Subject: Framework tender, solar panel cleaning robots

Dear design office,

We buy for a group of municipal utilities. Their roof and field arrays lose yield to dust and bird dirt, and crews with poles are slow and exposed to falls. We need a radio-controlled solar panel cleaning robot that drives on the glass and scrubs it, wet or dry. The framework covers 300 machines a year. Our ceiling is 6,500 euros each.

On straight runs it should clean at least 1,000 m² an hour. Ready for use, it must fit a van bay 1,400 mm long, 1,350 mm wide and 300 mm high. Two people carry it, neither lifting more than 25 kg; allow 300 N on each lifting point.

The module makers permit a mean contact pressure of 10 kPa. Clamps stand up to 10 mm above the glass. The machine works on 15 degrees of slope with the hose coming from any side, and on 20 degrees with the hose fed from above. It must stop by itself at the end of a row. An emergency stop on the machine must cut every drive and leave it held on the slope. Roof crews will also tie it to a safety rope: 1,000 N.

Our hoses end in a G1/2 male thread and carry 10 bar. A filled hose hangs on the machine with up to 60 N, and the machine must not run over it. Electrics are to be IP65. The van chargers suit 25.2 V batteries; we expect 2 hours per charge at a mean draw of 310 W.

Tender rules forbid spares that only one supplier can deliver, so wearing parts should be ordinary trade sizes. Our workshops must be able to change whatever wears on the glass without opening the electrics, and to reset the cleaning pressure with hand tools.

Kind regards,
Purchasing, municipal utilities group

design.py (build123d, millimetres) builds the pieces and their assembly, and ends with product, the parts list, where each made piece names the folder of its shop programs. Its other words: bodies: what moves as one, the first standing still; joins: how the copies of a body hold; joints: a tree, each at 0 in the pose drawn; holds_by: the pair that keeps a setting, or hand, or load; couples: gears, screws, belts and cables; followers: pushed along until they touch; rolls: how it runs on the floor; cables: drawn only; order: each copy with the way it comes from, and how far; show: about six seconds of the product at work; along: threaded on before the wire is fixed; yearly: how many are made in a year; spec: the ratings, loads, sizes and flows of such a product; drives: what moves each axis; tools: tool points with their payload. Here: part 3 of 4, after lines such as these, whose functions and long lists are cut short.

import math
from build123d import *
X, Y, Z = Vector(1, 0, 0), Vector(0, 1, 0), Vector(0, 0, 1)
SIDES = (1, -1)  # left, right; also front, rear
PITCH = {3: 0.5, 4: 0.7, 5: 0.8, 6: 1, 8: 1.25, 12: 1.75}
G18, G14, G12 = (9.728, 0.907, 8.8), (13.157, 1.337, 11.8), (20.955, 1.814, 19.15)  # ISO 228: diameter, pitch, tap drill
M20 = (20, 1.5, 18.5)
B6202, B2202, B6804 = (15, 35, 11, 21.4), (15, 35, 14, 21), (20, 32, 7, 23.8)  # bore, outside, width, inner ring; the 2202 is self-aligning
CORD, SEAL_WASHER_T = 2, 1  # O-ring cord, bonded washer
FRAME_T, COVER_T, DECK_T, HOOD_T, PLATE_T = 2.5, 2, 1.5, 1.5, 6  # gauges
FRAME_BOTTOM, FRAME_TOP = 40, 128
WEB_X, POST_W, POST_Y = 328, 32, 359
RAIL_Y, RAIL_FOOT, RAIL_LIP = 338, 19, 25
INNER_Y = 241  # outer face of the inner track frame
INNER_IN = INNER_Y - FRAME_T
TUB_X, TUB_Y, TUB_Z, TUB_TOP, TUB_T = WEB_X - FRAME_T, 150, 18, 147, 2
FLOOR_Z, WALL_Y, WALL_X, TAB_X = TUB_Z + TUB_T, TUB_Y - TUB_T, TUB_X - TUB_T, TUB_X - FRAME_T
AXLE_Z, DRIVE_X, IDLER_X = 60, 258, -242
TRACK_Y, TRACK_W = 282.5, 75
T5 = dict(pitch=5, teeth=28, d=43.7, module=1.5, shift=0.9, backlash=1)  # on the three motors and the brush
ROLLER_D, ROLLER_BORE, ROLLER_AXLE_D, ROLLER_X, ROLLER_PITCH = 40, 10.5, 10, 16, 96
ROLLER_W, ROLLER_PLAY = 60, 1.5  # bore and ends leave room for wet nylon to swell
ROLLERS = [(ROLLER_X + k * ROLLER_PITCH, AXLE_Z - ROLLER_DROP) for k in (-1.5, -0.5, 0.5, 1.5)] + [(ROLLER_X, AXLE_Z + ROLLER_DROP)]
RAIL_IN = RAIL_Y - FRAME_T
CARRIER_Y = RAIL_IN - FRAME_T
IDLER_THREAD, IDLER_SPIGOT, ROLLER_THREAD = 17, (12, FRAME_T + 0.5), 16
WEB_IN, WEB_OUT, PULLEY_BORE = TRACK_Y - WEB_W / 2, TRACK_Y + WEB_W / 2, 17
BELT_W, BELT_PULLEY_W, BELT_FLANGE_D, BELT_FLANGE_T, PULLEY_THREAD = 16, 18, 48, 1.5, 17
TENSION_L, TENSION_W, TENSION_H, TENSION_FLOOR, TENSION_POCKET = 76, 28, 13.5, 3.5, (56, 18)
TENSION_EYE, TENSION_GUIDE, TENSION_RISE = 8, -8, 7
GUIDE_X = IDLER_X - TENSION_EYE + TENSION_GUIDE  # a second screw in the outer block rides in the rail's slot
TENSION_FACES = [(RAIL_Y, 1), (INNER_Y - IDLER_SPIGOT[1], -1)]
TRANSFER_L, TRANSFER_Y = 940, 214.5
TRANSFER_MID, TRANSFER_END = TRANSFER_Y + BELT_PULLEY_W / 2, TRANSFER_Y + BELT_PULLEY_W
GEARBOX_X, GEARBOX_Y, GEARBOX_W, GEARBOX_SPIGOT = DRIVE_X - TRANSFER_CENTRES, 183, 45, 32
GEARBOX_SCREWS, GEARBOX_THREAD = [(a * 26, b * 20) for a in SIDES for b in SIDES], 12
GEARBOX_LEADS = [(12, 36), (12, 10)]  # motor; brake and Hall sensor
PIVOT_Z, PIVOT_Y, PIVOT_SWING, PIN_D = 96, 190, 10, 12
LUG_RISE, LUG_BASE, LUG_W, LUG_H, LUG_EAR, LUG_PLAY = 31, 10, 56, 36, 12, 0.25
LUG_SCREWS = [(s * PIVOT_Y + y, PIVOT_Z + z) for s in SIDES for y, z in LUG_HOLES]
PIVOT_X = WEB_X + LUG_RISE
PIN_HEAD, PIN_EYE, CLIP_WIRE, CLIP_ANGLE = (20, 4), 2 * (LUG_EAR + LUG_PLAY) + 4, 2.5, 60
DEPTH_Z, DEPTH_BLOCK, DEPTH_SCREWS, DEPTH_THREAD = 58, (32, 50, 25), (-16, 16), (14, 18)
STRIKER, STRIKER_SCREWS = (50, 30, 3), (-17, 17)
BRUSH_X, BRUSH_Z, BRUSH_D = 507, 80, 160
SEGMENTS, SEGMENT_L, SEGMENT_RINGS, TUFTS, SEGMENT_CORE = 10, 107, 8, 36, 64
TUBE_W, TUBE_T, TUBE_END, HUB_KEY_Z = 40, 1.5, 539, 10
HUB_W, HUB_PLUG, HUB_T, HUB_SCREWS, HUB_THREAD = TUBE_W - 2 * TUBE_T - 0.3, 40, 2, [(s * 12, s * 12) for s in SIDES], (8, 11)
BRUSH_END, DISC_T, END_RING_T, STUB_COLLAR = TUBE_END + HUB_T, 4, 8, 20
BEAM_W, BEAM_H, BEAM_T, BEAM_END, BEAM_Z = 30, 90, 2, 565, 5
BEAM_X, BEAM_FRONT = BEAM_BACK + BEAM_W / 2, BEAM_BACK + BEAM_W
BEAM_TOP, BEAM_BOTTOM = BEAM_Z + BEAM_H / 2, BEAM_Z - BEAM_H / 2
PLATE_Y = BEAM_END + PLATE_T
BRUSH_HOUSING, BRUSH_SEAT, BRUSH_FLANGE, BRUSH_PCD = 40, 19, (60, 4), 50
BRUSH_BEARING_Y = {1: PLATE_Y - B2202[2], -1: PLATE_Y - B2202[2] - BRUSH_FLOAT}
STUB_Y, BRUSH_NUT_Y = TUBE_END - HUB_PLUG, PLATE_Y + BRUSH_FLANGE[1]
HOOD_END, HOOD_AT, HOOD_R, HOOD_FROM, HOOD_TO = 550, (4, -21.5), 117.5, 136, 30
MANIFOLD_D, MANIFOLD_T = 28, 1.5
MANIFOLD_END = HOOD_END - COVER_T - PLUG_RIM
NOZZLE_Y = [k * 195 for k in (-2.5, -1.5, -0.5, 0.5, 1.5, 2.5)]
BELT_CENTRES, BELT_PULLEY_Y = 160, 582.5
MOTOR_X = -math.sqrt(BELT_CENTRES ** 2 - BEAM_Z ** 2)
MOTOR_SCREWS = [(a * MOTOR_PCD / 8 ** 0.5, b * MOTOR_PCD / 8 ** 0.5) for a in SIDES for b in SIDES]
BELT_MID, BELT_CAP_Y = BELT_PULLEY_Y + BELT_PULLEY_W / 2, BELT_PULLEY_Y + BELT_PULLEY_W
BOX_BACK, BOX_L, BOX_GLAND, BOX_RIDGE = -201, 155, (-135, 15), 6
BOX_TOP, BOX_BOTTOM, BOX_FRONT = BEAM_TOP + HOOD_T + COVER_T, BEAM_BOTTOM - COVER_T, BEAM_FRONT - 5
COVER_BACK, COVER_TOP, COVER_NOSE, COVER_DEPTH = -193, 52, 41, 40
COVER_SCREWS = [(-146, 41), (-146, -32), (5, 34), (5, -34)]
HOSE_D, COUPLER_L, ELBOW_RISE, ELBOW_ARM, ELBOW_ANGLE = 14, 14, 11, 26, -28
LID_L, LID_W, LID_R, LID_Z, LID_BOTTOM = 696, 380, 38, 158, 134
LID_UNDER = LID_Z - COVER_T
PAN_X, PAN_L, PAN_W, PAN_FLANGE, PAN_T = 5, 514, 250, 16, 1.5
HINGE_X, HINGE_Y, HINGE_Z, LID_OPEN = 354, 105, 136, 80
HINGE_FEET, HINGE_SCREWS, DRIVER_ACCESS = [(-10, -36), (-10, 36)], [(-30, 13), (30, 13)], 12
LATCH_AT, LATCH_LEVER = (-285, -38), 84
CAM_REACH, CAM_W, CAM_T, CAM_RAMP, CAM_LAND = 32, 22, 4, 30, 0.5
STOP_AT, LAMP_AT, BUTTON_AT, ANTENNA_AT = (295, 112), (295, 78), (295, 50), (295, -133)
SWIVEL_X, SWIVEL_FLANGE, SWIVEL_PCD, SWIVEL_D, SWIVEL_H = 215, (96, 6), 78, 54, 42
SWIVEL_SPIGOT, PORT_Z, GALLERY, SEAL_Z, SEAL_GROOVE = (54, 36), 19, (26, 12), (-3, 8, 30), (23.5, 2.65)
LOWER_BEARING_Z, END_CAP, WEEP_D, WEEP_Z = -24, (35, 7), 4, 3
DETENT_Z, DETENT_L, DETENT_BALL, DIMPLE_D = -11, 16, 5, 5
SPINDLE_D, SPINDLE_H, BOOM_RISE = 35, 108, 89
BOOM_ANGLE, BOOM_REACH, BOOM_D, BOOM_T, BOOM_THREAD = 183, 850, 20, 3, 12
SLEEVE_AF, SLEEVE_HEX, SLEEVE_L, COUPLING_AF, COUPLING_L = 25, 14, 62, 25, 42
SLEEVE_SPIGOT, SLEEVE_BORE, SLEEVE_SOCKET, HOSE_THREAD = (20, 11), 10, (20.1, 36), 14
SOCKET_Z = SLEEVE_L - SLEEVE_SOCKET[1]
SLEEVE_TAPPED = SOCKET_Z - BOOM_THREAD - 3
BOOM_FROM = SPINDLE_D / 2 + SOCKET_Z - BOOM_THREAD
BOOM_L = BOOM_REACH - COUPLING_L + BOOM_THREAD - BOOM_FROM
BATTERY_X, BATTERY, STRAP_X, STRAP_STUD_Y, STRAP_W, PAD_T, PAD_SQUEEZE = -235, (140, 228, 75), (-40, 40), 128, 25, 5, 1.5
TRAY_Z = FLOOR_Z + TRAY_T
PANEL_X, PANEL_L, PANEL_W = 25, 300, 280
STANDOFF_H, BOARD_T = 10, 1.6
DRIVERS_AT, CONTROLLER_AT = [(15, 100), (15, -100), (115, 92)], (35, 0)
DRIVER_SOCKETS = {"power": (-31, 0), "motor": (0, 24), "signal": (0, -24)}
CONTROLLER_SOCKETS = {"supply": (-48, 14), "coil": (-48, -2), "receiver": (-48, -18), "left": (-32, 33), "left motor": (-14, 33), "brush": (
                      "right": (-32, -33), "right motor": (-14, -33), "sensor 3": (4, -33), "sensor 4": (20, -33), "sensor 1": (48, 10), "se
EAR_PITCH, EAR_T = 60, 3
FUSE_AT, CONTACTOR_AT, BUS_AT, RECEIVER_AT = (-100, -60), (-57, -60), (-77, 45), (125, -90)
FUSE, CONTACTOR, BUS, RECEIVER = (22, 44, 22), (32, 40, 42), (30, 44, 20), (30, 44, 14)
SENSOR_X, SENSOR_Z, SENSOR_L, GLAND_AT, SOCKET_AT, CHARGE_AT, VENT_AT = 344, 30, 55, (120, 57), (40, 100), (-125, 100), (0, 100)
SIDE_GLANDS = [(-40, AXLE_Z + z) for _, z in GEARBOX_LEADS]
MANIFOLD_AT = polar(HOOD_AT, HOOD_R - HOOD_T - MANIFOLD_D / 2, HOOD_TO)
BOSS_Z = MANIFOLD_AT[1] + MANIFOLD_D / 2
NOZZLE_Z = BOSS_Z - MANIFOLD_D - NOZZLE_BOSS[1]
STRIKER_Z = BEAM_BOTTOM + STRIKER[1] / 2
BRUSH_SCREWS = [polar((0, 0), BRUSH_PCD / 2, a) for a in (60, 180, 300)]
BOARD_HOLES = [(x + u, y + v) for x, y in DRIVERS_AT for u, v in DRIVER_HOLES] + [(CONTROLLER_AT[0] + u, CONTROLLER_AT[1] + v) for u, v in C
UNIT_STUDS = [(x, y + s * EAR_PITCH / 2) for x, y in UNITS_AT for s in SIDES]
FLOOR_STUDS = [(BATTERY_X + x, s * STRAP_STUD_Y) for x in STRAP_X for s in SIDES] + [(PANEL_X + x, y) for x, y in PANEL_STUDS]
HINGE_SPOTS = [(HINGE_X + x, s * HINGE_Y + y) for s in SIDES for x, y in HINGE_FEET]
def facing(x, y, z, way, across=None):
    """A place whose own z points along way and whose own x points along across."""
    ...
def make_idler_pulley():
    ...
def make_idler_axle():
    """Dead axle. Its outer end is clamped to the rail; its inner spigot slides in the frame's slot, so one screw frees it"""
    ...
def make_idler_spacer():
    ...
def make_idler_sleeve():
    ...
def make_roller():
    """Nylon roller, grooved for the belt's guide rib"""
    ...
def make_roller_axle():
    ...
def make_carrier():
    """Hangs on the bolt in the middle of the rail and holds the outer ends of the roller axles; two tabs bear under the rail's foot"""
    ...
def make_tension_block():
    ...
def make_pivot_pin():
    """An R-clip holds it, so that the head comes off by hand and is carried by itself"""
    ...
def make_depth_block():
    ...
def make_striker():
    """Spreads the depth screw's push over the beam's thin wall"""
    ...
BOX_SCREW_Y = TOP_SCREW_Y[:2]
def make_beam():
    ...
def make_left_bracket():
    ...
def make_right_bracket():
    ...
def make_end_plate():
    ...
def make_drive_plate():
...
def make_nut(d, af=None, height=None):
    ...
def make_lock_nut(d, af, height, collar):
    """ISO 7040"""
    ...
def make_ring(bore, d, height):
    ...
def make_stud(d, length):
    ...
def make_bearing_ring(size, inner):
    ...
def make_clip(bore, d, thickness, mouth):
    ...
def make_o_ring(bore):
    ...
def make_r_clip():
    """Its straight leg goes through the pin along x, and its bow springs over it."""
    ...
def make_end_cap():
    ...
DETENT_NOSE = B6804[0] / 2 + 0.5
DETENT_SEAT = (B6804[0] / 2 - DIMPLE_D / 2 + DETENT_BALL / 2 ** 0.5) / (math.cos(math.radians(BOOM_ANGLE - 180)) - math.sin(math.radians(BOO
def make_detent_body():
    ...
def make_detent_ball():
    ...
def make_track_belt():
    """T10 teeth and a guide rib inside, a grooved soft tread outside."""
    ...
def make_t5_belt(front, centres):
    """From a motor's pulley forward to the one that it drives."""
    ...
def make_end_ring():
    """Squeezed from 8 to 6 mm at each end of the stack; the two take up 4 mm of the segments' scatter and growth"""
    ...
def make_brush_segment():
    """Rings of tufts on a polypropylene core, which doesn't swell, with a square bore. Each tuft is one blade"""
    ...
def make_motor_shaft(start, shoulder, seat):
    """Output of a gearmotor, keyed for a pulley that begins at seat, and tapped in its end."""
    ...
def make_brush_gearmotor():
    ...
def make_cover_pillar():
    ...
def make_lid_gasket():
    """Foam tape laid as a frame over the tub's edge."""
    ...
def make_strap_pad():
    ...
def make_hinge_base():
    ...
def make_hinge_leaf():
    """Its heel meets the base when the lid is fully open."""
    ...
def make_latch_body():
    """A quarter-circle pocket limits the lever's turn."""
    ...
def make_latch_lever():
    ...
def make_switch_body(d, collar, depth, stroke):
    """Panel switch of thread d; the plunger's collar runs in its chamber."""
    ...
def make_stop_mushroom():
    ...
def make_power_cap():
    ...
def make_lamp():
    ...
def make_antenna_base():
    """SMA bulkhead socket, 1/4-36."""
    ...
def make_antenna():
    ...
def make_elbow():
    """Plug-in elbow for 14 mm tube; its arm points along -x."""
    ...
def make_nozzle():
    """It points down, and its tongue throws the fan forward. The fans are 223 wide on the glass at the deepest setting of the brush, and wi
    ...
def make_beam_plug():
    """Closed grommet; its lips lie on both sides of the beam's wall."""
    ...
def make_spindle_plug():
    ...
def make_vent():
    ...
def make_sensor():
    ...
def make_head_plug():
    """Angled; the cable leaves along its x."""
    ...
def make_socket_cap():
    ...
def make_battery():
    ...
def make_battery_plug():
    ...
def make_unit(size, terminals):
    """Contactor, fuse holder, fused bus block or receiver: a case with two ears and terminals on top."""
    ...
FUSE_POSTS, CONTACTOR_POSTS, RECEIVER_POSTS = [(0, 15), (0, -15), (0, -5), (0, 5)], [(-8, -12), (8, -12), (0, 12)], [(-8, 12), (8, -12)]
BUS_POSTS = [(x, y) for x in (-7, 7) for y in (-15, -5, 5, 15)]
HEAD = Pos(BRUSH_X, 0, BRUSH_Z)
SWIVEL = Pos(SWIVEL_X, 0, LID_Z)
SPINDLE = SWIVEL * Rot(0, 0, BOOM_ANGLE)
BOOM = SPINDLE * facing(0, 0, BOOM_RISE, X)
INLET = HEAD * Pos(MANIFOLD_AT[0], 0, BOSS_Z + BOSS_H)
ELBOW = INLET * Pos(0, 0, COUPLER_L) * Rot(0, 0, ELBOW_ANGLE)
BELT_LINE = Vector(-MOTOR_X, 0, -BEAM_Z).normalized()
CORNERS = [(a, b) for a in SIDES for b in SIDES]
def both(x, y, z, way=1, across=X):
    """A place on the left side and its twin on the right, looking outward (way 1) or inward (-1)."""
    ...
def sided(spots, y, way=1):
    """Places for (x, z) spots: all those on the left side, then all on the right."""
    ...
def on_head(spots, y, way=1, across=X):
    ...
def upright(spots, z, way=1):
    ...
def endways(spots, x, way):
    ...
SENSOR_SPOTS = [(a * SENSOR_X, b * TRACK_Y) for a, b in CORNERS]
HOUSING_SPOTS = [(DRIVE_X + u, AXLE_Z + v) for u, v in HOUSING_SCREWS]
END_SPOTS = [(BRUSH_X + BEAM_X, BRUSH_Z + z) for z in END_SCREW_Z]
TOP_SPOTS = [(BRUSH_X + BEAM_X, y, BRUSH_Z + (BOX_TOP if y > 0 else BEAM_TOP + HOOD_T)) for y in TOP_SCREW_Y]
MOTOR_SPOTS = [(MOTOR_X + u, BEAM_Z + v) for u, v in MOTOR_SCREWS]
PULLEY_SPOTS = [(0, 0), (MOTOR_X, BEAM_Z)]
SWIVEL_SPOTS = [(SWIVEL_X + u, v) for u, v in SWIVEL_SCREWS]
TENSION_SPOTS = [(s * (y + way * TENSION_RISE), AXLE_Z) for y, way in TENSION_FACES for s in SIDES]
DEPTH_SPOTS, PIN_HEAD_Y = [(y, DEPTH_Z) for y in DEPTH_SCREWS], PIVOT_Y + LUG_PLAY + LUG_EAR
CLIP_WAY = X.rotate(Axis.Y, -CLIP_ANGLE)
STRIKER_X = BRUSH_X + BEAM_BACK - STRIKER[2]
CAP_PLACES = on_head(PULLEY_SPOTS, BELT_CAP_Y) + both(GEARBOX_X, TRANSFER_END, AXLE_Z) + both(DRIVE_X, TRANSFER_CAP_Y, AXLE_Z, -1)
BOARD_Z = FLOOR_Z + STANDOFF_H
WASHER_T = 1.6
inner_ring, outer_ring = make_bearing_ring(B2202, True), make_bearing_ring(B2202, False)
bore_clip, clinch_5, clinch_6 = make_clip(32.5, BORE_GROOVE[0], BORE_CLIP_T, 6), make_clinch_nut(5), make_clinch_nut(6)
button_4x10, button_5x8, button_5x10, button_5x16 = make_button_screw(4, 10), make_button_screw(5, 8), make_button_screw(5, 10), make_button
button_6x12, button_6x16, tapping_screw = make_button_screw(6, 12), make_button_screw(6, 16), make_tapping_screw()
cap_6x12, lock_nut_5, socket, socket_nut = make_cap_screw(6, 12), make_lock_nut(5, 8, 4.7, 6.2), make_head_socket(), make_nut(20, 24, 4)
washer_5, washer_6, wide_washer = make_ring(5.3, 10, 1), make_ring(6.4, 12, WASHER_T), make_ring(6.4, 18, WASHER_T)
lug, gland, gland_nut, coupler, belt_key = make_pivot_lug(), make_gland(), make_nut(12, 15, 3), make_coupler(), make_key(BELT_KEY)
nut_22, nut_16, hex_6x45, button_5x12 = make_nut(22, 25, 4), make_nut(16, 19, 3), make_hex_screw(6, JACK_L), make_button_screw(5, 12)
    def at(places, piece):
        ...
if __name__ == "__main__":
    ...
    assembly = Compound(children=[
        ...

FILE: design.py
        *at(sided(HOUSING_SPOTS, RAIL_Y + WASHER_T), make_hex_screw(6, 12)),  # Housing screw
        *at(both(IDLER_X, INNER_Y - IDLER_SPIGOT[1], AXLE_Z), make_idler_axle()),  # Idler axle
        *at(both(IDLER_X, TRACK_Y, AXLE_Z), make_idler_pulley()),  # Idler pulley
        *at(both(IDLER_X, WEB_IN, AXLE_Z) + both(IDLER_X, WEB_OUT, AXLE_Z, -1), make_bearing_ring(B6202, True)),  # Idler bearing inner
        *at(both(IDLER_X, WEB_IN, AXLE_Z) + both(IDLER_X, WEB_OUT, AXLE_Z, -1), make_bearing_ring(B6202, False)),  # Idler bearing outer
        *at(both(IDLER_X, WEB_IN + B6202[2], AXLE_Z), make_idler_spacer()),  # Idler spacer
        *at(both(IDLER_X, WEB_OUT, AXLE_Z), make_idler_sleeve()),  # Idler sleeve
        *at([p for y, way in TENSION_FACES for p in both(IDLER_X - TENSION_EYE, y, AXLE_Z, way)], make_tension_block()),  # Tension block
        *at([p for y, way in TENSION_FACES for p in both(IDLER_X, y + way * TENSION_FLOOR, AXLE_Z, way)], make_ring(8.4, 16, WASHER_T)),  # Idler washer
        *at([p for y, way in TENSION_FACES for p in both(IDLER_X, y + way * (TENSION_FLOOR + WASHER_T), AXLE_Z, way)], make_button_screw(8, 20)),  # Idler screw
        *at(both(GUIDE_X, RAIL_Y + TENSION_FLOOR, AXLE_Z), make_button_screw(5, 6)),  # Guide screw
        *at(endways(TENSION_SPOTS, -WEB_X, -1), wide_washer),  # Tension pad
        *at(endways(TENSION_SPOTS, -WEB_X - WASHER_T, -1), make_cap_screw(6, 60)),  # Tension screw
        *at(sided(ROLLERS, INNER_Y), make_roller_axle()),  # Roller axle
        *at(sided(ROLLERS, INNER_Y + ROLLER_PLAY), make_roller()),  # Roller
        *at(sided(ROLLERS, INNER_IN, -1) + sided(ROLLERS[:4], RAIL_IN), button_6x16),  # Roller screw
        *at([facing(ROLLER_X, s * (CARRIER_Y + FRAME_T / 2), AXLE_Z, Y * s, X * -s) for s in SIDES], make_carrier()),  # Carrier
        *at(sided(ROLLERS[4:], RAIL_Y), make_ring(6.6, 22, 2)),  # Carrier washer
        *at(sided(ROLLERS[4:], RAIL_Y + 2), make_hex_screw(6, 20)),  # Carrier screw
        *at(both((DRIVE_X + IDLER_X) / 2, TRACK_Y, AXLE_Z), make_track_belt()),  # Track belt

        *at([facing(WEB_X, s * PIVOT_Y, PIVOT_Z, Z * s) for s in SIDES] + [facing(PIVOT_X + LUG_RISE, s * PIVOT_Y, PIVOT_Z, Z * s, -X) for s in SIDES], lug),  # Pivot lug
        *at(endways(LUG_SCREWS, TUB_X, -1), cap_6x12),  # Body lug screw
        *at(endways(LUG_SCREWS, PIVOT_X + LUG_RISE + BEAM_T, 1), cap_6x12),  # Head lug screw
        *at(both(PIVOT_X, PIN_HEAD_Y, PIVOT_Z, -1, CLIP_WAY.cross(Y)), make_pivot_pin()),  # Pivot pin
        *at(both(PIVOT_X, PIVOT_Y - LUG_PLAY - LUG_EAR - 0.15, PIVOT_Z, -1), make_ring(13, 20, 2)),  # Pivot washer
        *at([facing(PIVOT_X, s * (PIN_HEAD_Y - PIN_EYE), PIVOT_Z, -Y, CLIP_WAY) for s in SIDES], make_r_clip()),  # Pivot clip
        *at(endways(DEPTH_SPOTS, WALL_X, -1), make_ring(6.7, 11, SEAL_WASHER_T)),  # Block washer
        *at(endways(DEPTH_SPOTS, WALL_X - SEAL_WASHER_T, -1), make_cap_screw(6, 16)),  # Block screw
        Pos(WEB_X, 0, DEPTH_Z) * make_depth_block(),  # Depth block-1
        facing(WEB_X + DEPTH_BLOCK[0], 0, DEPTH_Z, X) * make_nut(8),  # Depth lock nut-1
        facing(STRIKER_X - 5.3, 0, DEPTH_Z, X) * make_hex_screw(8, 45),  # Depth screw-1
        facing(STRIKER_X, 0, BRUSH_Z + STRIKER_Z, X) * make_striker(),  # Striker-1
        *at(endways([(y, BRUSH_Z + STRIKER_Z) for y in STRIKER_SCREWS], STRIKER_X, -1), tapping_screw),  # Striker screw

        HEAD * Pos(BEAM_X, 0, BEAM_Z) * make_beam(),  # Beam-1
        *at(endways(LUG_SCREWS, BRUSH_X + BEAM_FRONT, 1), make_beam_plug()),  # Beam plug
        HEAD * Pos(BEAM_X, BEAM_END, BEAM_TOP - BEAM_T) * Rot(0, 0, 180) * make_left_bracket(),  # Left bracket-1
        HEAD * Pos(BEAM_X, -BEAM_END, BEAM_TOP - BEAM_T) * make_right_bracket(),  # Right bracket-1
        HEAD * Pos(0, BEAM_END + PLATE_T / 2, 0) * make_drive_plate(),  # Drive plate-1
        HEAD * Pos(0, -BEAM_END - PLATE_T / 2, 0) * make_end_plate(),  # End plate-1
        *at(sided(END_SPOTS, PLATE_Y), washer_6),  # Plate washer
        *at(sided(END_SPOTS, PLATE_Y + WASHER_T), button_6x16),  # Plate screw
        *at([Pos(spot) for spot in TOP_SPOTS], wide_washer),  # Hood washer
        *at([Pos(x, y, z + WASHER_T) for x, y, z in TOP_SPOTS], button_6x16),  # Hood screw
        *at(both(BRUSH_X, PLATE_Y - BRUSH_SEAT, BRUSH_Z), make_brush_housing()),  # Brush housing

        *at(sided([(BRUSH_X + u, BRUSH_Z + v) for u, v in BRUSH_SCREWS], PLATE_Y + BRUSH_FLANGE[1]), button_4x10),  # Flange screw
        *at([HEAD * facing(0, s * BRUSH_BEARING_Y[s], 0, Y * s) for s in SIDES], inner_ring),  # Brush bearing inner
        *at([HEAD * facing(0, s * BRUSH_BEARING_Y[s], 0, Y * s) for s in SIDES], outer_ring),  # Brush bearing outer
        HEAD * make_brush_tube(),  # Brush tube-1
        *at([facing(BRUSH_X, s * k * SEGMENT_L, BRUSH_Z, Y * s) for s in SIDES for k in range(SEGMENTS // 2)], make_brush_segment()),  # Brush segment
        *at(both(BRUSH_X, STUB_Y, BRUSH_Z), make_brush_hub()),  # Brush hub
        HEAD * facing(0, STUB_Y, 0, Y) * make_drive_stub(),  # Drive stub-1
        HEAD * facing(0, -STUB_Y, 0, -Y) * make_end_stub(),  # End stub-1
        HEAD * facing(0, -BRUSH_NUT_Y, 0, Y) * make_brush_spacer(),  # Brush spacer-1
        HEAD * facing(0, -BRUSH_NUT_Y, 0, -Y) * make_lock_nut(12, 18, 10.8, 14.4),  # Brush nut-1
        *at(both(BRUSH_X, STUB_Y + HUB_KEY_Z, BRUSH_Z), belt_key),  # Hub key
        *at(both(BRUSH_X, BRUSH_END, BRUSH_Z, -1), make_end_ring()),  # End ring
        *at(both(BRUSH_X, BRUSH_END, BRUSH_Z), make_brush_disc()),  # Brush disc
        *at([place * Pos(spot) for place in both(BRUSH_X, BRUSH_END + DISC_T, BRUSH_Z) for spot in HUB_SCREWS], button_4x10),  # Disc screw
        HEAD * facing(MOTOR_X, BEAM_END, BEAM_Z, Y) * make_brush_gearmotor(),  # Brush gearmotor-1
        HEAD * facing(MOTOR_X, BEAM_END, BEAM_Z, Y) * make_motor_shaft(-19.9, BELT_PULLEY_Y - BEAM_END, BELT_PULLEY_Y - BEAM_END),  # Brush gearmotor output-1
        *at(on_head(MOTOR_SPOTS, PLATE_Y), washer_5),  # Motor washer
        *at(on_head(MOTOR_SPOTS, PLATE_Y + 1), button_5x16),  # Motor screw
        HEAD * facing(0, PLATE_Y, 0, Y) * make_brush_sleeve(),  # Brush sleeve-1
        *at(on_head([(0, 0)], BELT_PULLEY_Y, -1) + both(GEARBOX_X, TRANSFER_Y, AXLE_Z, -1), make_pulley_flange()),  # Pulley flange
        *at(on_head(PULLEY_SPOTS, BELT_MID) + both(GEARBOX_X, TRANSFER_MID, AXLE_Z) + both(DRIVE_X, TRANSFER_MID, AXLE_Z), belt_key),  # Belt key
        *at(on_head(PULLEY_SPOTS, BELT_PULLEY_Y) + both(GEARBOX_X, TRANSFER_Y, AXLE_Z), make_belt_pulley()),  # Belt pulley
        *at(CAP_PLACES, make_pulley_cap()),  # Pulley cap
        *at([place * Pos(0, 0, BELT_FLANGE_T) for place in CAP_PLACES], button_6x16),  # Pulley screw
        HEAD * facing(MOTOR_X / 2, BELT_MID, BEAM_Z / 2, Y, BELT_LINE) * make_t5_belt(T5, BELT_CENTRES),  # Brush belt-1
        *at(on_head(COVER_SCREWS, PLATE_Y), make_cover_pillar()),  # Cover pillar
        HEAD * Pos(0, PLATE_Y, 0) * make_cover_band(),  # Cover band-1
        HEAD * Pos(0, PLATE_Y + COVER_DEPTH, 0) * make_cover_lid(),  # Cover lid-1
        *at(on_head(COVER_SCREWS, PLATE_Y + COVER_DEPTH + COVER_T), button_4x10),  # Cover screw
        HEAD * Pos(0, BEAM_END, 0) * make_motor_box(),  # Motor box-1
        HEAD * Pos(0, BEAM_END, BOX_BOTTOM) * make_motor_box_floor(),  # Motor box floor-1
        *at([HEAD * facing(BEAM_X, y, BOX_BOTTOM, -Z) for y in BOX_SCREW_Y], tapping_screw),  # Box screw
        HEAD * make_hood(),  # Hood-1
        *at([HEAD * Pos(0, s * (HOOD_END - COVER_T / 2), 0) for s in SIDES], make_hood_cheek()),  # Hood cheek
        HEAD * Pos(MANIFOLD_AT[0], 0, MANIFOLD_AT[1]) * make_manifold(),  # Manifold-1
        *at([HEAD * facing(MANIFOLD_AT[0], s * MANIFOLD_END, MANIFOLD_AT[1], Y * s) for s in SIDES], make_manifold_plug()),  # Manifold plug
        HEAD * Pos(MANIFOLD_AT[0], 0, BOSS_Z) * make_inlet_boss(),  # Inlet boss-1
        *at([HEAD * Pos(MANIFOLD_AT[0], y, BOSS_Z - MANIFOLD_D) for y in NOZZLE_Y], make_nozzle_boss()),  # Nozzle boss
        *at([HEAD * facing(MANIFOLD_AT[0], y, NOZZLE_Z, -Z) for y in NOZZLE_Y], make_nozzle()),  # Nozzle
        *at([INLET, SWIVEL * facing(SWIVEL_D / 2, 0, PORT_Z, X)], coupler),  # Tube coupler
        ELBOW * make_elbow(),  # Inlet elbow-1

        Pos(0, 0, LID_UNDER) * make_lid_top(),  # Lid top-1
        Pos(PAN_X, 0, LID_BOTTOM) * make_lid_pan(),  # Lid pan-1
        Pos(0, 0, LID_BOTTOM) * make_lid_skirt(),  # Lid skirt-1
        Pos(0, 0, LID_UNDER) * make_lid_gasket(),  # Lid gasket-1
        *at([Pos(HINGE_X, s * HINGE_Y, HINGE_Z) for s in SIDES], make_hinge_base()),  # Hinge base
        *at([Pos(HINGE_X, s * HINGE_Y, HINGE_Z) for s in SIDES], make_hinge_leaf()),  # Hinge leaf
        *at(endways([(s * HINGE_Y + y, HINGE_Z + z) for s in SIDES for y, z in HINGE_SCREWS], LID_L / 2, 1), make_button_screw(4, 6)),  # Hinge screw
        *at(upright(HINGE_SPOTS, FRAME_TOP - FRAME_T, -1), button_5x8),  # Hinge foot screw
        Pos(*LATCH_AT, LID_Z) * make_latch_body(),  # Latch body-1
        Pos(*LATCH_AT, LID_Z) * make_latch_lever(),  # Latch lever-1
        Pos(*LATCH_AT, FRAME_TOP - CAM_T) * make_latch_cam(),  # Latch cam-1
        facing(*LATCH_AT, FRAME_TOP - CAM_T, -Z) * washer_5,  # Cam washer-1
        facing(*LATCH_AT, FRAME_TOP - CAM_T - 1, -Z) * button_5x10,  # Cam screw-1
        Pos(*STOP_AT, LID_Z) * make_switch_body(22, (30, 8), 42, 4),  # Stop switch-1
        Pos(*STOP_AT, LID_Z) * make_stop_mushroom(),  # Stop mushroom-1
        Pos(*BUTTON_AT, LID_Z) * make_switch_body(16, (22, 2), 30, 1.5),  # Power switch-1
        Pos(*BUTTON_AT, LID_Z) * make_power_cap(),  # Power cap-1
        Pos(*LAMP_AT, LID_Z) * make_lamp(),  # Warning lamp-1
        *at(upright([LATCH_AT, STOP_AT], LID_UNDER, -1), nut_22),  # Large panel nut
        *at(upright([BUTTON_AT, LAMP_AT], LID_UNDER, -1), nut_16),  # Small panel nut
        Pos(*ANTENNA_AT, LID_Z) * make_antenna_base(),  # Antenna base-1
        facing(*ANTENNA_AT, LID_UNDER, -Z) * make_nut(6.35, 8, 2),  # Antenna nut-1
        Pos(*ANTENNA_AT, LID_Z) * Rot(0, 0, -40) * make_antenna(),  # Antenna-1
        SWIVEL * make_swivel_body(),  # Swivel body-1
        *at(upright(SWIVEL_SPOTS, LID_UNDER, -1), clinch_5),  # Swivel nut
        *at(upright(SWIVEL_SPOTS, LID_Z + SWIVEL_FLANGE[1]), button_5x12),  # Swivel screw
        *at([SWIVEL * Pos(0, 0, z) for z in SEAL_Z], make_o_ring(B6804[0])),  # Swivel seal
        *at([SWIVEL * Pos(0, 0, z) for z in (SWIVEL_H - B6804[2], LOWER_BEARING_Z)], make_bearing_ring(B6804, True)),  # Swivel bearing inner
        *at([SWIVEL * Pos(0, 0, z) for z in (SWIVEL_H - B6804[2], LOWER_BEARING_Z)], make_bearing_ring(B6804, False)),  # Swivel bearing outer
        SWIVEL * Pos(0, 0, -SWIVEL_SPIGOT[1]) * make_end_cap(),  # Swivel cap-1
        *at(both(SWIVEL_X, DETENT_NOSE, LID_Z + DETENT_Z), make_detent_body()),  # Detent body
        *at(both(SWIVEL_X, DETENT_SEAT, LID_Z + DETENT_Z), make_detent_ball()),  # Detent ball
        SPINDLE * make_swivel_spindle(),  # Swivel spindle-1
        SPINDLE * Pos(0, 0, LOWER_BEARING_Z - 1.25) * make_clip(CIRCLIP_GROOVE[0], 23.6, 1.2, 3),  # Swivel circlip-1
        SPINDLE * Pos(0, 0, SPINDLE_H) * make_spindle_plug(),  # Spindle plug-1
        BOOM * Pos(0, 0, SPINDLE_D / 2) * make_boom_sleeve(),  # Boom sleeve-1
        BOOM * Pos(0, 0, BOOM_FROM) * make_boom(),  # Boom-1
        BOOM * Pos(0, 0, BOOM_REACH - COUPLING_L) * make_hose_coupling(),  # Hose coupling-1

        Pos(BATTERY_X, 0, FLOOR_Z) * make_battery_tray(),  # Battery tray-1
        Pos(BATTERY_X, 0, TRAY_Z) * make_battery(),  # Battery-1
        Pos(BATTERY_X + BATTERY[0] / 2, 0, TRAY_Z + 50) * make_battery_plug(),  # Battery plug-1
        *at([Pos(BATTERY_X + x, 0, TRAY_Z) for x in STRAP_X], make_battery_strap()),  # Battery strap
        *at([Pos(BATTERY_X + x, 0, TRAY_Z + BATTERY[2] + PAD_T - PAD_SQUEEZE) for x in STRAP_X], make_strap_pad()),  # Strap pad
        *at(upright(FLOOR_STUDS[:4], TRAY_Z + COVER_T), lock_nut_5),  # Strap nut
        Pos(PANEL_X, 0, FLOOR_Z) * make_electrics_plate(),  # Electrics plate-1
        *at(upright(FLOOR_STUDS[4:], TRAY_Z), make_nut(5)),  # Plate nut
        *at(upright(BOARD_HOLES, FLOOR_Z), make_ring(3, 4.2, STANDOFF_H)),  # Standoff
        *at(upright(UNIT_STUDS, FLOOR_Z), make_stud(4, 12)),  # Unit stud
        *at(upright(UNIT_STUDS, TRAY_Z + EAR_T), make_nut(4)),  # Unit nut
        *at(upright(DRIVERS_AT, BOARD_Z), make_driver_board()),  # Driver board
        Pos(*CONTROLLER_AT, BOARD_Z) * make_controller_board(),  # Controller board-1
        *at(upright(BOARD_HOLES, BOARD_Z + BOARD_T), make_cap_screw(3, 8)),  # Board screw
        Pos(*FUSE_AT, TRAY_Z) * make_unit(FUSE, FUSE_POSTS),  # Fuse holder-1
        Pos(*CONTACTOR_AT, TRAY_Z) * make_unit(CONTACTOR, CONTACTOR_POSTS),  # Contactor-1
        Pos(*BUS_AT, TRAY_Z) * make_unit(BUS, BUS_POSTS),  # Bus block-1
        Pos(*RECEIVER_AT, TRAY_Z) * make_unit(RECEIVER, RECEIVER_POSTS),  # Receiver-1
        *at(upright(SENSOR_SPOTS, SENSOR_Z), make_sensor()),  # Edge sensor
        *at(upright(SENSOR_SPOTS, FRAME_BOTTOM + FRAME_T) + upright(SENSOR_SPOTS, FRAME_BOTTOM, -1), make_nut(12, 18, 6)),  # Sensor nut
        *at([facing(a * WEB_X, b * GLAND_AT[0], GLAND_AT[1], X * a) for a, b in CORNERS] + on_head([BOX_GLAND], BEAM_END - BOX_L, -1) + sided(SIDE_GLANDS, TUB_Y), gland),  # Gland
        *at([facing(a * WALL_X, b * GLAND_AT[0], GLAND_AT[1], X * -a) for a, b in CORNERS] + on_head([BOX_GLAND], BEAM_END - BOX_L + COVER_T) + sided(SIDE_GLANDS, WALL_Y, -1), gland_nut),  # Gland nut
        facing(-WEB_X, *VENT_AT, -X) * make_vent(),  # Vent-1
        facing(-WALL_X, *VENT_AT, X) * gland_nut,  # Vent nut-1
        facing(WEB_X, *SOCKET_AT, X) * socket,  # Head socket-1
        facing(-WEB_X, *CHARGE_AT, -X) * socket,  # Charging socket-1
        facing(-WEB_X, *CHARGE_AT, -X) * make_socket_cap(),  # Socket cap-1
        *at([facing(WALL_X, *SOCKET_AT, -X), facing(-WALL_X, *CHARGE_AT, X)], socket_nut),  # Socket nut
        facing(WEB_X, *SOCKET_AT, X) * make_head_plug(),  # Head plug-1
    ])

# ---------------------------------------------------------------- the product

SHEET, BAR, SECTION, STEEL = "aluminium 5052-H32", "aluminium 6061-T6", "aluminium 6063-T6", "stainless steel 304"
SPRING = "stainless spring steel 301"
GREY, BLACK, BRIGHT, STAINLESS = "#555a66 paint", "#101114 paint", "aluminium", "stainless steel"
TRACK_MOTOR = "geared DC motor 24 V 80 W 3200 rpm, worm gear 30:1, power-off brake 0.5 N m 24 V 5 W, Hall sensor, IP65"
BRUSH_MOTOR = "geared DC motor 24 V 150 W 3000 rpm, 10:1, IP65"
HINGE, LATCH = "friction torque hinge 7 N m", "quarter-turn lever latch with a sprung detent at each end, 0.6 N m, 22 mm, IP65"
DETENT, SELF_ALIGNING = "ball spring plunger M8 x 16, 45 N, stainless, with thread-locking patch", "self-aligning ball bearing 2202-2RS, 15 x 35 x 14, stainless"
STOP, POWER = "emergency stop switch 22 mm, latching, normally closed, 24 V 5 A, IP65", "latching push switch 16 mm, 24 V 5 A, IP65"


def made(name, material, finish, **more):
    return {name: {"folder": name.lower().replace(" ", "_"), "material": material, "finish": finish, **more}}


def bought(what, *names, finish=STAINLESS, **more):
    return {name: {"bought": what, "finish": finish, **more} for name in names}


def thread(male, size, start, end, x=0, y=0):
    """A thread of size (diameter, pitch) along the piece's z."""
    return {"male": male, "d": size[0], "pitch": size[1], "from": [x, y, start], "to": [x, y, end]}


def shaft_thread(cap):
    """In the end of a motor's shaft, just short of the pulley's cap."""
    return thread(False, (6, PITCH[6]), cap - 0.3, cap - 0.3 - PULLEY_THREAD)


def some(name, *numbers):
    return [f"{name}-{n}" for n in numbers]


def run(name, last, first=1):
    return some(name, *range(first, last + 1))


def put(copies, *moves):
    """One step of assembly; the moves lead from the place outward."""
    copies = [copies] if isinstance(copies, str) else copies
    if len(moves) == 1:
        return {"put": copies, "from": list(moves[0].normalized()), "travel": moves[0].length}
    return {"put": copies, "path": [list(m) for m in moves]} if moves else {"put": copies}


def group(name, steps, *moves):
    return [{"group": name, "steps": steps}, put("@" + name, *moves)]


def hinge(name, on, at, axis=Y, **more):
    return {"name": name, "type": "hinge", "on": on, "moves": name, "at": list(at), "axis": list(axis), **more}


def cable(d, *points, finish="black rubber"):
    """Points are (place, direction), on the chassis unless a body is named after them."""
    return {"d": d, "finish": finish, "through": [[body[0] if body else "chassis", list(at), list(way.normalized())] for at, way, *body in points]}


def jumper(d, a, b, over, finish="black rubber"):
    """A lead that rises from terminal a, arches over at that height and comes down on terminal b."""
    run_of = Vector(b.X - a.X, b.Y - a.Y, 0)
    return cable(d, (a, Z), (Vector(a.X, a.Y, over) + run_of / 2, run_of), (b, -Z), finish=finish)


def post(at, size, spot):
    return Vector(at[0] + spot[0], at[1] + spot[1], TRAY_Z + size[2] + 4)


def driver(k, socket):
    return Vector(*DRIVERS_AT[k], BOARD_Z + BOARD_T) + Vector(DRIVER_SOCKETS[socket])


def controller(socket):
    return Vector(*CONTROLLER_AT, BOARD_Z + BOARD_T) + Vector(CONTROLLER_SOCKETS[socket])


def sensor_cable(k, a, b):
    """Along the cross member, under the head's lug or the jack screw's head, and in through a gland."""
    y, z = b * GLAND_AT[0], GLAND_AT[1]
    inside = [(Vector(220, b * 60, 70), Vector(-1, -b * 0.5, 0))] if a > 0 else [(Vector(-170, y, z), X), (Vector(-85, b * 112, 118), Vector(1, -b * 0.2, 0.1))]
    return cable(4, (Vector(a * SENSOR_X, b * TRACK_Y, SENSOR_Z + SENSOR_L), Z), (Vector(a * SENSOR_X, b * 264, 104), Y * -b), (Vector(a * 354, b * 236, 72), Vector(a * 0.4, -b * 0.6, -1)),
                 (Vector(a * 364, b * 205, z - 4), Y * -b), (Vector(a * 369, y + b * 19, z), Y * -b), (Vector(a * (WEB_X + 22), y, z), X * -a), (Vector(a * (WALL_X - 5), y, z), X * -a),
                 *inside, (controller(f"sensor {k}"), -Z))


def motor_cable(d, n, s, start, over, finish):
    """From a socket on a board, out through a gland in the tub's side to the face of a track gearbox."""
    (x, z), y = SIDE_GLANDS[n], s * (GEARBOX_Y + GEARBOX_LEADS[n][0])
    return cable(d, (start, Z), over, (Vector(x, s * (WALL_Y - 8), z), Y * s), (Vector(x, s * (TUB_Y + 22), z), Y * s),
                 (Vector(x - 7, y - s * 5, z), Y * s - X), (Vector(x - 24, y + s * 2, z), -X), (Vector(GEARBOX_X + 35, y, z), -X), finish=finish)


def charge_lead(dy, end, finish):
    """Past the battery's right end."""
    y = CHARGE_AT[0] + dy
    return cable(3, (Vector(14 - WEB_X, y, CHARGE_AT[1]), X), (Vector(-165, y, CHARGE_AT[1]), X), (Vector(end.X - 22, (y + end.Y) / 2, 96 + dy), Vector(0.5, 1, 0)), (end, -Z), finish=finish)


def lid_cable(d, at, depth, end):
    """From a fitting under the lid, in a loop to the rear that lets the lid open."""
    y = lambda share: at[1] + share * (end.Y - at[1])
    return cable(d, (Vector(*at, LID_Z - depth), -Z, "lid"), (Vector(at[0] - 25, at[1], 96), -X), (Vector(end.X - 50, y(0.6), 118), -X), (Vector(end.X - 72, y(0.8), 98), -Z),
                 (Vector(end.X - 40, end.Y, 76), X), (end, -Z))


def share(name, k, n, skip=0):
    """The n copies that side k has, after the first skip."""
    return run(name, skip + k * n, skip + (k - 1) * n + 1)


def rings(name, n):
    return [f"{name} bearing inner-{n}", f"{name} bearing outer-{n}"]


def track_steps(k, s, side):
    """Running gear of one side, built on its inner frame."""
    out, nuts = Y * s, share("Rail nut", k, 4, 8)
    return [
        put(f"{side.title()} frame-1"), put(nuts[:2], X * -20), put(nuts[2:], X * 20), put(share("Mount nut", k, 3), out * 20),
        put(share("Roller axle", k, 5), out * 30), put(share("Roller screw", k, 5), out * -30),
        put(f"Jack block-{k}", out * -30), put(share("Jack block screw", k, 2), out * 30),
        # Each bearing is pressed on by its inner ring at the bench; the outer rings slide into their housings.
        *group(f"{side} shaft", [put(f"Drive shaft-{k}"), put(rings("Drive", k), out * -50), put(f"Inner housing-{k}", out * -60), put(f"Bearing circlip-{k}", out * 90),
                                 put(f"Pulley key-{k}", X * 20), put(f"Drive pulley-{k}", out * 100), put(f"Drive sleeve-{k}", out * 50), put(rings("Drive", k + 2), out * 30)], out * 50),
        put(share("Inner housing screw", k, 2), out * -40),
        put(f"Transfer sleeve-{k}", out * -40), put(f"Transfer flange-{k}", out * -30), put(f"Belt key-{k + 4}", X * 12), put(f"Transfer pulley-{k}", out * -30),
        *group(f"{side} idler", [put(f"Idler pulley-{k}"), put(rings("Idler", k), out * -50), put(f"Idler spacer-{k}", out * 60), put(rings("Idler", k + 2), out * 50),
                                 put(f"Idler axle-{k}", out * -110), put(f"Idler sleeve-{k}", out * 60)], out * 130),
        put(f"Tension block-{k + 2}", out * -40), put(f"Idler washer-{k + 2}", out * -40), put(f"Idler screw-{k + 2}", out * -50),
        put(share("Mount spacer", k, 3), out * -30),
        *group(f"{side} motor unit", [put(f"Motor mount-{k}"), put([f"Track gearmotor-{k}", f"Track gearmotor output-{k}"], out * -40), put(share("Gearbox screw", k, 4), out * 40),
                                      put(f"Pulley flange-{k + 1}", out * 30), put(f"Belt key-{k + 2}", X * 12, out * 30), put(f"Belt pulley-{k + 2}", out * 30),
                                      put(f"Pulley cap-{k + 2}", out * 20), put(f"Pulley screw-{k + 2}", out * 30)], out * -50),
        {"put": [f"Transfer belt-{k}"], "in_place": "wound"},  # endless: it hangs slack on the large pulley, and the motor's pulley is hooked into it
        put(share("Mount washer", k, 3), out * -30), put(share("Mount screw", k, 3), out * -60),  # finger tight: the belt stays slack while the shaft has only one bearing
        put(f"Transfer flange-{k + 2}", out * -20), put(f"Pulley cap-{k + 4}", out * -20), put(f"Pulley screw-{k + 4}", out * -30),
        put(share("Roller", k, 5), out * 130), put(f"Carrier-{k}", out * 40), put(share("Roller screw", k, 4, 10), out * 50),
        {"put": [f"Track belt-{k}"], "in_place": "wound"},  # endless: it slides on from the side, over the carrier, while the idler is slack
    ]


def side_steps(k, s, side):
    """The track unit goes between the cross members, and rail, cover and handle close it as one."""
    out, nuts = Y * s, share("Rail nut", k, 4)
    ends = lambda screws, shim: [put(screws[:2], X * 70), put(f"Rail shim-{shim}", out * 130), put(screws[2:], X * -70)]
    return [
        *group(f"{side} track unit", track_steps(k, s, side), out * 220), *ends(share("Rail screw", k, 4, 8), k + 2),
        *group(f"{side} side", [put(f"{side.title()} rail-1"), put(nuts[:2], X * -20), put(nuts[2:], X * 20),
                                put(f"Outer housing-{k}", out * -40), put(share("Housing washer", k, 2), out * 20), put(share("Housing screw", k, 2), out * 30), put(f"{side.title()} cover-1", Z * 30),
                                *group(f"handle {k}", [put(f"Handle bail-{k}"), put(f"Handle post-{2 * k - 1}", X * 30), put(f"Handle post-{2 * k}", X * -30)], Z * 50),
                                put(share("Handle screw", k, 2), Z * -100)], out * 220),
        *ends(share("Rail screw", k, 4), k), put(share("Deck washer", k, 4), Z * 40), put(share("Deck screw", k, 4), Z * 40),
        put(f"Carrier washer-{k}", out * 40), put(f"Carrier screw-{k}", out * 50),
        put(f"Tension block-{k}", out * 40), put(f"Guide screw-{k}", out * 40), put(f"Idler washer-{k}", out * 40), put(f"Idler screw-{k}", out * 50),
        put(some("Tension pad", k, k + 2), X * -50), put(some("Tension screw", k, k + 2), X * -110),  # about 300 N on each tensions the track
        # With the shaft in both bearings, the jack screw sets 170 N in each strand of the transfer belt. Mount screws and jack nut are tightened from below, and the floor goes on.
        *group(f"{side} jack", [put(f"Jack screw-{k}"), put(f"Jack nut-{k}", X * -45)], X * 40, Z * -70),
        put(f"Bay floor-{k}", Z * -40), put(share("Bay screw", k, 4), Z * -40),
    ]


def plate_steps(k, s, plate, bracket):
    out, clip = Y * s, [put("Bearing circlip-3", Y * -20)] if s > 0 else []
    return [put(plate), put(bracket, out * -30), put(share("Plate washer", k, 2), out * 20), put(share("Plate screw", k, 2), out * 30),
            *group(f"brush bearing {k}", [put(f"Brush housing-{k}"), put(rings("Brush", k), out * -30), *clip], out * 30), put(share("Flange screw", k, 3), out * 30)]


BOOM_WAY = X.rotate(Axis.Z, BOOM_ANGLE)
TRACK_NAMES = list(zip((1, 2), SIDES, ("left", "right")))
FRAME_STEPS = [
    put("Tub-1"), put("Latch keeper-1", X * 30, Z * 40), put(run("Floor stud", 8), Z * -30), put(run("Tub stud", 4), X * -30, Z * 100), put(run("Tub stud", 8, 5), X * 30, Z * 100),
    *group("front member", [put("Front member-1"), put(some("Deck nut", 1, 2, 5, 6), Z * -10, X * 40), put(some("Bay nut", 1, 2, 5, 6), Z * 10, X * 40),
                            put(some("Pivot lug", 1, 2), X * 60), put(run("Body lug screw", 8), X * -30)], X * 40),
    put(run("Tub nut", 4), X * 50),
    *group("rear member", [put("Rear member-1"), put(some("Deck nut", 3, 4, 7, 8), Z * -10, X * -40), put(some("Bay nut", 3, 4, 7, 8), Z * 10, X * -40)], X * -40),
    put(run("Tub nut", 8, 5), X * -50), put("Tether washer-1", X * 30, Z * 100), put("Tether screw-1", X * 30, Z * 100), put("Tether eye-1", X * -50),
    put("Depth block-1", X * 60), put(run("Block washer", 2), X * -30, Z * 100), put(run("Block screw", 2), X * -30, Z * 100),
    *group("depth screw", [put("Depth screw-1"), put("Depth lock nut-1", X * -40)], X * 60),
    put(some("Gland", 1, 2) + ["Head socket-1"], X * 70), put(some("Gland nut", 1, 2) + ["Socket nut-1"], X * -20, Z * 100),
    put(some("Gland", 3, 4) + ["Vent-1", "Charging socket-1"], X * -70), put(some("Gland nut", 3, 4) + ["Vent nut-1", "Socket nut-2"], X * 30, Z * 100), put("Socket cap-1", X * -50),
    *[step for k, s, _ in TRACK_NAMES for step in (put(share("Gland", k, 2, 5), Y * (s * 40)), put(share("Gland nut", k, 2, 5), Y * (s * -20)))],
]
SENSOR_STEPS = [put(some("Sensor nut", 1, 2), X * 50), put(some("Sensor nut", 3, 4), X * -50), put(run("Edge sensor", 4), Z * -80), put(run("Sensor nut", 8, 5), Z * -30)]
ELECTRIC_STEPS = [
    *group("electrics", [put("Electrics plate-1"), put(run("Standoff", 16) + run("Unit stud", 8), Z * -20), put(["Fuse holder-1", "Contactor-1", "Bus block-1", "Receiver-1"], Z * 30),
                         put(run("Unit nut", 8), Z * 60), put(run("Driver board", 3) + ["Controller board-1"], Z * 60), put(run("Board screw", 16), Z * 60)], Z * 140),
    put(run("Plate nut", 4), Z * 140), put("Battery tray-1", Z * 15, X * 12, Z * 130), put("Battery-1", Z * 140), put("Battery plug-1", X * 15, Z * 90),
    *[step for k in (1, 2) for step in group(f"strap {k}", [put(f"Battery strap-{k}"), put(f"Strap pad-{k}", Z * -100)], Z * 140)], put(run("Strap nut", 4), Z * 140),
]
SWIVEL_STEPS = [
    put("Swivel body-1"), {"put": run("Swivel seal", 3), "from": [0, 0, 1], "travel": 60}, put(rings("Swivel", 1), Z * 30), put(rings("Swivel", 2), Z * -30),
    *group("spindle", [put("Swivel spindle-1"), put("Boom sleeve-1", BOOM_WAY * 30)], Z * 90),
    put("Swivel circlip-1", Z * -20), put("Swivel cap-1", Z * -20), put("Spindle plug-1", Z * 20), put("Tube coupler-2", X * 50),
    *[put([f"Detent body-{k}", f"Detent ball-{k}"], Y * (s * 40)) for k, s, _ in TRACK_NAMES],
]
LID_STEPS = [
    put("Lid top-1"), put("Lid skirt-1", Z * -30), put(run("Swivel nut", 4), Z * -20), put("Lid pan-1", Z * -40), put("Lid gasket-1", Z * -40),
    *[put([f"Hinge base-{k}", f"Hinge leaf-{k}"], Z * -40) for k in (1, 2)], put(run("Hinge screw", 4), X * 30),
    *[put(unit, Z * 60) for unit in (["Latch body-1", "Latch lever-1"], ["Stop switch-1", "Stop mushroom-1"], ["Power switch-1", "Power cap-1"], ["Warning lamp-1", "Antenna base-1"])],
    put(run("Large panel nut", 2) + run("Small panel nut", 2) + ["Antenna nut-1"], Z * -60), put("Antenna-1", Z * 30),
    put("Latch cam-1", Z * -30), put("Cam washer-1", Z * -30), put("Cam screw-1", Z * -30),
    *group("swivel", SWIVEL_STEPS, Z * 50), put(run("Swivel screw", 4), Z * 120),
]
BRUSH_STEPS = [
    put("Brush tube-1"),
    *[step for k, s, _ in TRACK_NAMES for step in group(
        f"hub {k}", [put("Drive stub-1" if s > 0 else "End stub-1"), put(f"Hub key-{k}", X * 12), put(f"Brush hub-{k}", Y * (s * -60))], Y * (s * 60))],
    *[put(copy, Y * (s * 620)) for k, s, _ in TRACK_NAMES for copy in share("Brush segment", k, SEGMENTS // 2) + [f"End ring-{k}", f"Brush disc-{k}"]],
    *[put(share("Disc screw", k, 2), Y * (s * 80)) for k, s, _ in TRACK_NAMES],
]
HOOD_STEPS = [
    put("Manifold-1"), put("Manifold plug-1", Y * 20), put("Manifold plug-2", Y * -20), put("Inlet boss-1", Z * 30), put(run("Nozzle boss", 6), Z * -20),
    # The closed pipe is tested at 15 bar while all its seams can still be reached, and again before coating.
    put("Hood-1", Z * 80), put("Hood cheek-1", Y * 20), put("Hood cheek-2", Y * -20),
    put(run("Nozzle", 6), Z * -30), put("Tube coupler-1", Z * 50),  # the nozzles are set in their sealant with the tongues' mouths forward
]

HEAD_STEPS = [
    put("Beam-1"), put(some("Pivot lug", 3, 4) + ["Striker-1"], X * -30), put(run("Head lug screw", 8), X * 60), put(run("Beam plug", 8), X * 20), put(run("Striker screw", 2), X * -50),
    *group("end plate", plate_steps(2, -1, "End plate-1", "Right bracket-1"), Y * -130),
    *group("brush", BRUSH_STEPS, Y * 45, X * 200), put("Brush spacer-1", Y * -30), put("Brush nut-1", Y * -30),
    *group("drive plate", plate_steps(1, 1, "Drive plate-1", "Left bracket-1") + [put(["Brush gearmotor-1", "Brush gearmotor output-1"], Y * -60),
                                                                                  put(run("Motor washer", 4), Y * 40), put(run("Motor screw", 4), Y * 50)], Y * 170),
    *group("hood", HOOD_STEPS, Z * 120),
    *group("motor box", [put("Motor box-1"), put("Motor box floor-1", Z * -20), put("Gland-5", Y * -30), put("Gland nut-5", Y * 20, X * 60)], X * -130),
    put(run("Hood washer", 4), Z * 60), put(run("Hood screw", 4), Z * 70), put(run("Box screw", 2), Z * -50),
    put("Brush sleeve-1", Y * 50), put("Pulley flange-1", Y * 40), put(run("Belt key", 2), X * 12, Y * 40), put(run("Belt pulley", 2), Y * 40),
    {"put": ["Brush belt-1"], "in_place": "wound"},  # endless: it slides on from the side while the motor is slack
    put(run("Pulley cap", 2), Y * 20), put(run("Pulley screw", 2), Y * 30), put(run("Cover pillar", 4), Y * 60),
    *group("drive cover", [put("Cover lid-1"), put("Cover band-1", Y * -50)], Y * 60), put(run("Cover screw", 4), Y * 30),
]
ROLLER_NAMES = [(5 * (k - 1) + n + 1, s, side, f"{side} roller {n + 1}", spot) for k, s, side in TRACK_NAMES for n, spot in enumerate(ROLLERS)]
BATTERY_LEAD = Vector(BATTERY_X + BATTERY[0] / 2 - 10, 0, TRAY_Z + 50)
BOX_LEAD = Vector(BRUSH_X + BOX_GLAND[0], BEAM_END, BRUSH_Z + BOX_GLAND[1])
ELBOW_MOUTH, ELBOW_WAY = (ELBOW * Pos(-ELBOW_ARM, 0, ELBOW_RISE)).position, X.rotate(Axis.Z, ELBOW_ANGLE)
RED = "#c0281e plastic"

product = {
    "name": "Solar panel cleaning robot",
    "yearly": 300,
    "pieces": {
        **made("Tub", SHEET, GREY), **made("Front member", SHEET, GREY), **made("Rear member", SHEET, GREY),
        **made("Left rail", SHEET, GREY), **made("Right rail", SHEET, GREY), **made("Left frame", SHEET, GREY), **made("Right frame", SHEET, GREY),
        **made("Left cover", SHEET, GREY), **made("Right cover", SHEET, GREY), **made("Latch keeper", SHEET, GREY),
        **made("Motor mount", BAR, BRIGHT), **made("Mount spacer", BAR, BRIGHT), **made("Transfer pulley", BAR, BRIGHT), **made("Transfer sleeve", BAR, BRIGHT),
        **made("Jack block", BAR, BRIGHT), **made("Transfer flange", SHEET, BRIGHT), **made("Bay floor", SHEET, GREY), **made("Rail shim", SHEET, BRIGHT),
        **made("Handle post", STEEL, STAINLESS), **made("Handle bail", STEEL, STAINLESS),
        **made("Inner housing", BAR, BRIGHT), **made("Outer housing", BAR, GREY), **made("Drive shaft", STEEL, STAINLESS),
        **made("Drive pulley", BAR, BRIGHT), **made("Drive sleeve", BAR, BRIGHT), **made("Idler axle", STEEL, STAINLESS), **made("Idler pulley", BAR, BRIGHT),
        **made("Idler spacer", BAR, BRIGHT), **made("Idler sleeve", BAR, BRIGHT), **made("Tension block", BAR, BRIGHT),
        **made("Roller axle", STEEL, STAINLESS), **made("Roller", "PA6", "black plastic"), **made("Carrier", SHEET, GREY),
        **made("Pivot lug", BAR, BLACK), **made("Pivot pin", STEEL, STAINLESS), **made("Depth block", BAR, BLACK), **made("Striker", STEEL, STAINLESS),
        **made("Beam", SECTION, GREY), **made("Left bracket", SECTION, BRIGHT), **made("Right bracket", SECTION, BRIGHT),
        **made("Drive plate", BAR, GREY), **made("End plate", BAR, GREY), **made("Brush housing", BAR, GREY),
        **made("Brush tube", SECTION, BRIGHT), **made("Brush hub", BAR, BRIGHT), **made("Brush disc", SHEET, BRIGHT), **made("Drive stub", STEEL, STAINLESS), **made("End stub", STEEL, STAINLESS),
        **made("Brush sleeve", BAR, BRIGHT), **made("Brush spacer", BAR, BRIGHT), **made("Pulley flange", STEEL, STAINLESS), **made("Belt pulley", BAR, BRIGHT), **made("Pulley cap", STEEL, STAINLESS),
        **made("Cover band", SHEET, GREY), **made("Cover lid", SHEET, GREY), **made("Motor box", SHEET, GREY), **made("Motor box floor", SHEET, GREY),
        **made("Hood", SHEET, GREY), **made("Hood cheek", SHEET, GREY), **made("Manifold", SECTION, GREY), **made("Manifold plug", BAR, GREY),
        **made("Inlet boss", BAR, GREY), **made("Nozzle boss", BAR, GREY),
        **made("Lid top", SHEET, BLACK), **made("Lid pan", SHEET, BRIGHT), **made("Lid skirt", SHEET, BLACK), **made("Latch cam", STEEL, STAINLESS), **made("Swivel body", BAR, BRIGHT),
        **made("Swivel spindle", STEEL, STAINLESS), **made("Boom sleeve", STEEL, STAINLESS, threads=[thread(False, M20, SOCKET_Z, SLEEVE_TAPPED)]),
        **made("Boom", BAR, BRIGHT, threads=[thread(True, M20, 0, BOOM_THREAD), thread(True, M20, BOOM_L, BOOM_L - BOOM_THREAD)]),
        **made("Hose coupling", "brass C360", "brass", threads=[thread(False, M20, 0, BOOM_THREAD + 2), thread(False, G12, COUPLING_L, COUPLING_L - HOSE_THREAD)]),
        **made("Battery tray", SHEET, BRIGHT), **made("Battery strap", SHEET, BRIGHT), **made("Electrics plate", SHEET, BRIGHT),
        **made("Driver board", "FR4", "green plastic"), **made("Controller board", "FR4", "green plastic"),

        # Screws are stainless and get medium thread locker, but for those in lock nuts and those that adjust; boom and pipe threads get sealant.
        **bought("CLINCH M5", "Deck nut", "Swivel nut", "Bay nut"), **bought("CLINCH M6", "Rail nut", "Mount nut"),
        **bought("STUD M6x15", "Tub stud"), **bought("STUD M5x15", "Floor stud"), **bought("STUD M4x12", "Unit stud"), **bought("STANDOFF M3x10", "Standoff"),
        **bought("ISO7380 M4x6", "Hinge screw", finish="black stainless steel"), **bought("ISO7380 M4x10", "Flange screw", "Cover screw", "Disc screw"),
        **bought("ISO7380 M5x6", "Guide screw"), **bought("ISO7380 M5x8", "Hinge foot screw", "Bay screw"),
        **bought("ISO7380 M5x10", "Deck screw", "Handle screw", "Cam screw"), **bought("ISO7380 M5x12", "Swivel screw", "Jack block screw"),
        **bought("ISO7380 M5x16", "Motor screw", "Gearbox screw"), **bought("ISO7380 M6x12", "Rail screw", "Inner housing screw"),
        **bought("ISO7380 M6x16", "Roller screw", "Plate screw", "Hood screw", "Pulley screw"), **bought("ISO7380 M8x20", "Idler screw"),
        **bought("ISO4762 M3x8", "Board screw"), **bought("ISO4762 M6x12", "Head lug screw", "Body lug screw"), **bought("ISO4762 M6x16", "Block screw"),
        **bought("ISO4762 M6x60", "Tension screw"), **bought("ISO4017 M6x12", "Housing screw"), **bought("ISO4017 M6x20", "Carrier screw"),
        **bought("ISO4017 M6x45", "Mount screw", "Jack screw"), **bought("ISO4017 M8x16", "Tether screw"), **bought("ISO4017 M8x45", "Depth screw"), **bought("TAPPING 4.2x9.5", "Box screw", "Striker screw"),
        **bought("ISO4032 M4", "Unit nut"), **bought("ISO4032 M5", "Plate nut"), **bought("ISO4032 M6", "Jack nut"), **bought("ISO4032 M8", "Depth lock nut"),
        **bought("ISO7040 M5", "Strap nut"), **bought("ISO7040 M6", "Tub nut"), **bought("ISO7040 M12", "Brush nut"), **bought("ISO4035 M12x1", "Sensor nut"),
        **bought("ISO7089 M5", "Deck washer", "Motor washer", "Cam washer"), **bought("ISO7089 M6", "Plate washer", "Mount washer"),
        **bought("ISO7089 M8", "Idler washer"), **bought("small washer ISO 7092 M12", "Pivot washer", material=STEEL),
        **bought("wide washer ISO 7093 M6", "Housing washer", "Hood washer", "Tension pad", material=STEEL), **bought("extra wide washer ISO 7094 M6", "Carrier washer", material=STEEL),
        **bought("bonded sealing washer M6, 6.7 x 11 x 1", "Block washer", material=STEEL), **bought("bonded sealing washer M8, 8.7 x 14 x 1", "Tether washer", material=STEEL),
        **bought("eye nut DIN 582 M8, 140 kg", "Tether eye", material=STEEL, threads=[thread(False, (8, PITCH[8]), 0, 8.5)]),
        **bought("closed grommet for a 12 mm hole in 2 mm sheet", "Beam plug", finish="black rubber", material="rubber EPDM"),
        **bought("R-clip DIN 11024, 2.5 mm wire", "Pivot clip", material=SPRING, flexible=True),
        **bought("circlip DIN 471 20 x 1.2", "Swivel circlip", material=SPRING, flexible=True), **bought("circlip DIN 472 35 x 1.5", "Bearing circlip", material=SPRING, flexible=True),
        **bought("parallel key DIN 6885 A 5x5x25", "Pulley key", material=STEEL), **bought("parallel key DIN 6885 A 5x5x14", "Belt key", "Hub key", material=STEEL),
        # All bearings are the stainless kind with two rubber seals (2RS)
        **bought(SELF_ALIGNING, "Drive bearing inner", "Brush bearing inner", material="stainless steel 420", grams=15),
        **bought(SELF_ALIGNING, "Drive bearing outer", "Brush bearing outer", material="stainless steel 420", grams=43),
        **bought("BEARING 6202", "Idler bearing inner", "Idler bearing outer"), **bought("BEARING 6804", "Swivel bearing inner", "Swivel bearing outer"),
        **bought("ORING 20x2", "Swivel seal", finish="black rubber", material="rubber EPDM"),
        **bought("bore end cap 35 x 7, rubber-coated steel", "Swivel cap", finish="black rubber", material="rubber NBR"),
        **bought(DETENT, "Detent body", grams=4, threads=[thread(True, (8, PITCH[8]), 0, DETENT_L)]), **bought(DETENT, "Detent ball", grams=0.5),
        **bought("hex pillar M4 x 40, male-female", "Cover pillar", material=STEEL, threads=[thread(True, (4, PITCH[4]), 0, -PLATE_T), thread(False, (4, PITCH[4]), COVER_DEPTH, COVER_DEPTH - 11)]),

        **bought(TRACK_MOTOR, "Track gearmotor", finish="grey paint", grams=2000, threads=[
            {"male": False, "d": 5, "pitch": PITCH[5], "from": [x, s * GEARBOX_W / 2, z], "to": [x, s * (GEARBOX_W / 2 - GEARBOX_THREAD), z]} for s in SIDES for x, z in GEARBOX_SCREWS]),
        **bought(TRACK_MOTOR, "Track gearmotor output", finish="steel", grams=115, threads=[shaft_thread(TRANSFER_END - GEARBOX_Y)]),
        **bought(BRUSH_MOTOR, "Brush gearmotor", finish="black paint", grams=1750, threads=[thread(False, (5, PITCH[5]), 0, -12, x, y) for x, y in MOTOR_SCREWS]),
        **bought(BRUSH_MOTOR, "Brush gearmotor output", finish="steel", grams=80, threads=[shaft_thread(BELT_CAP_Y - BEAM_END)]),
        **bought("timing belt T10-1320 x 75 with guide rib and 35 Shore A tread", "Track belt", finish="#b8322c rubber", material="rubber NR", grams=1250),
        **bought("timing belt T5-460 x 16", "Brush belt", finish="black rubber", material="rubber CR", grams=20),
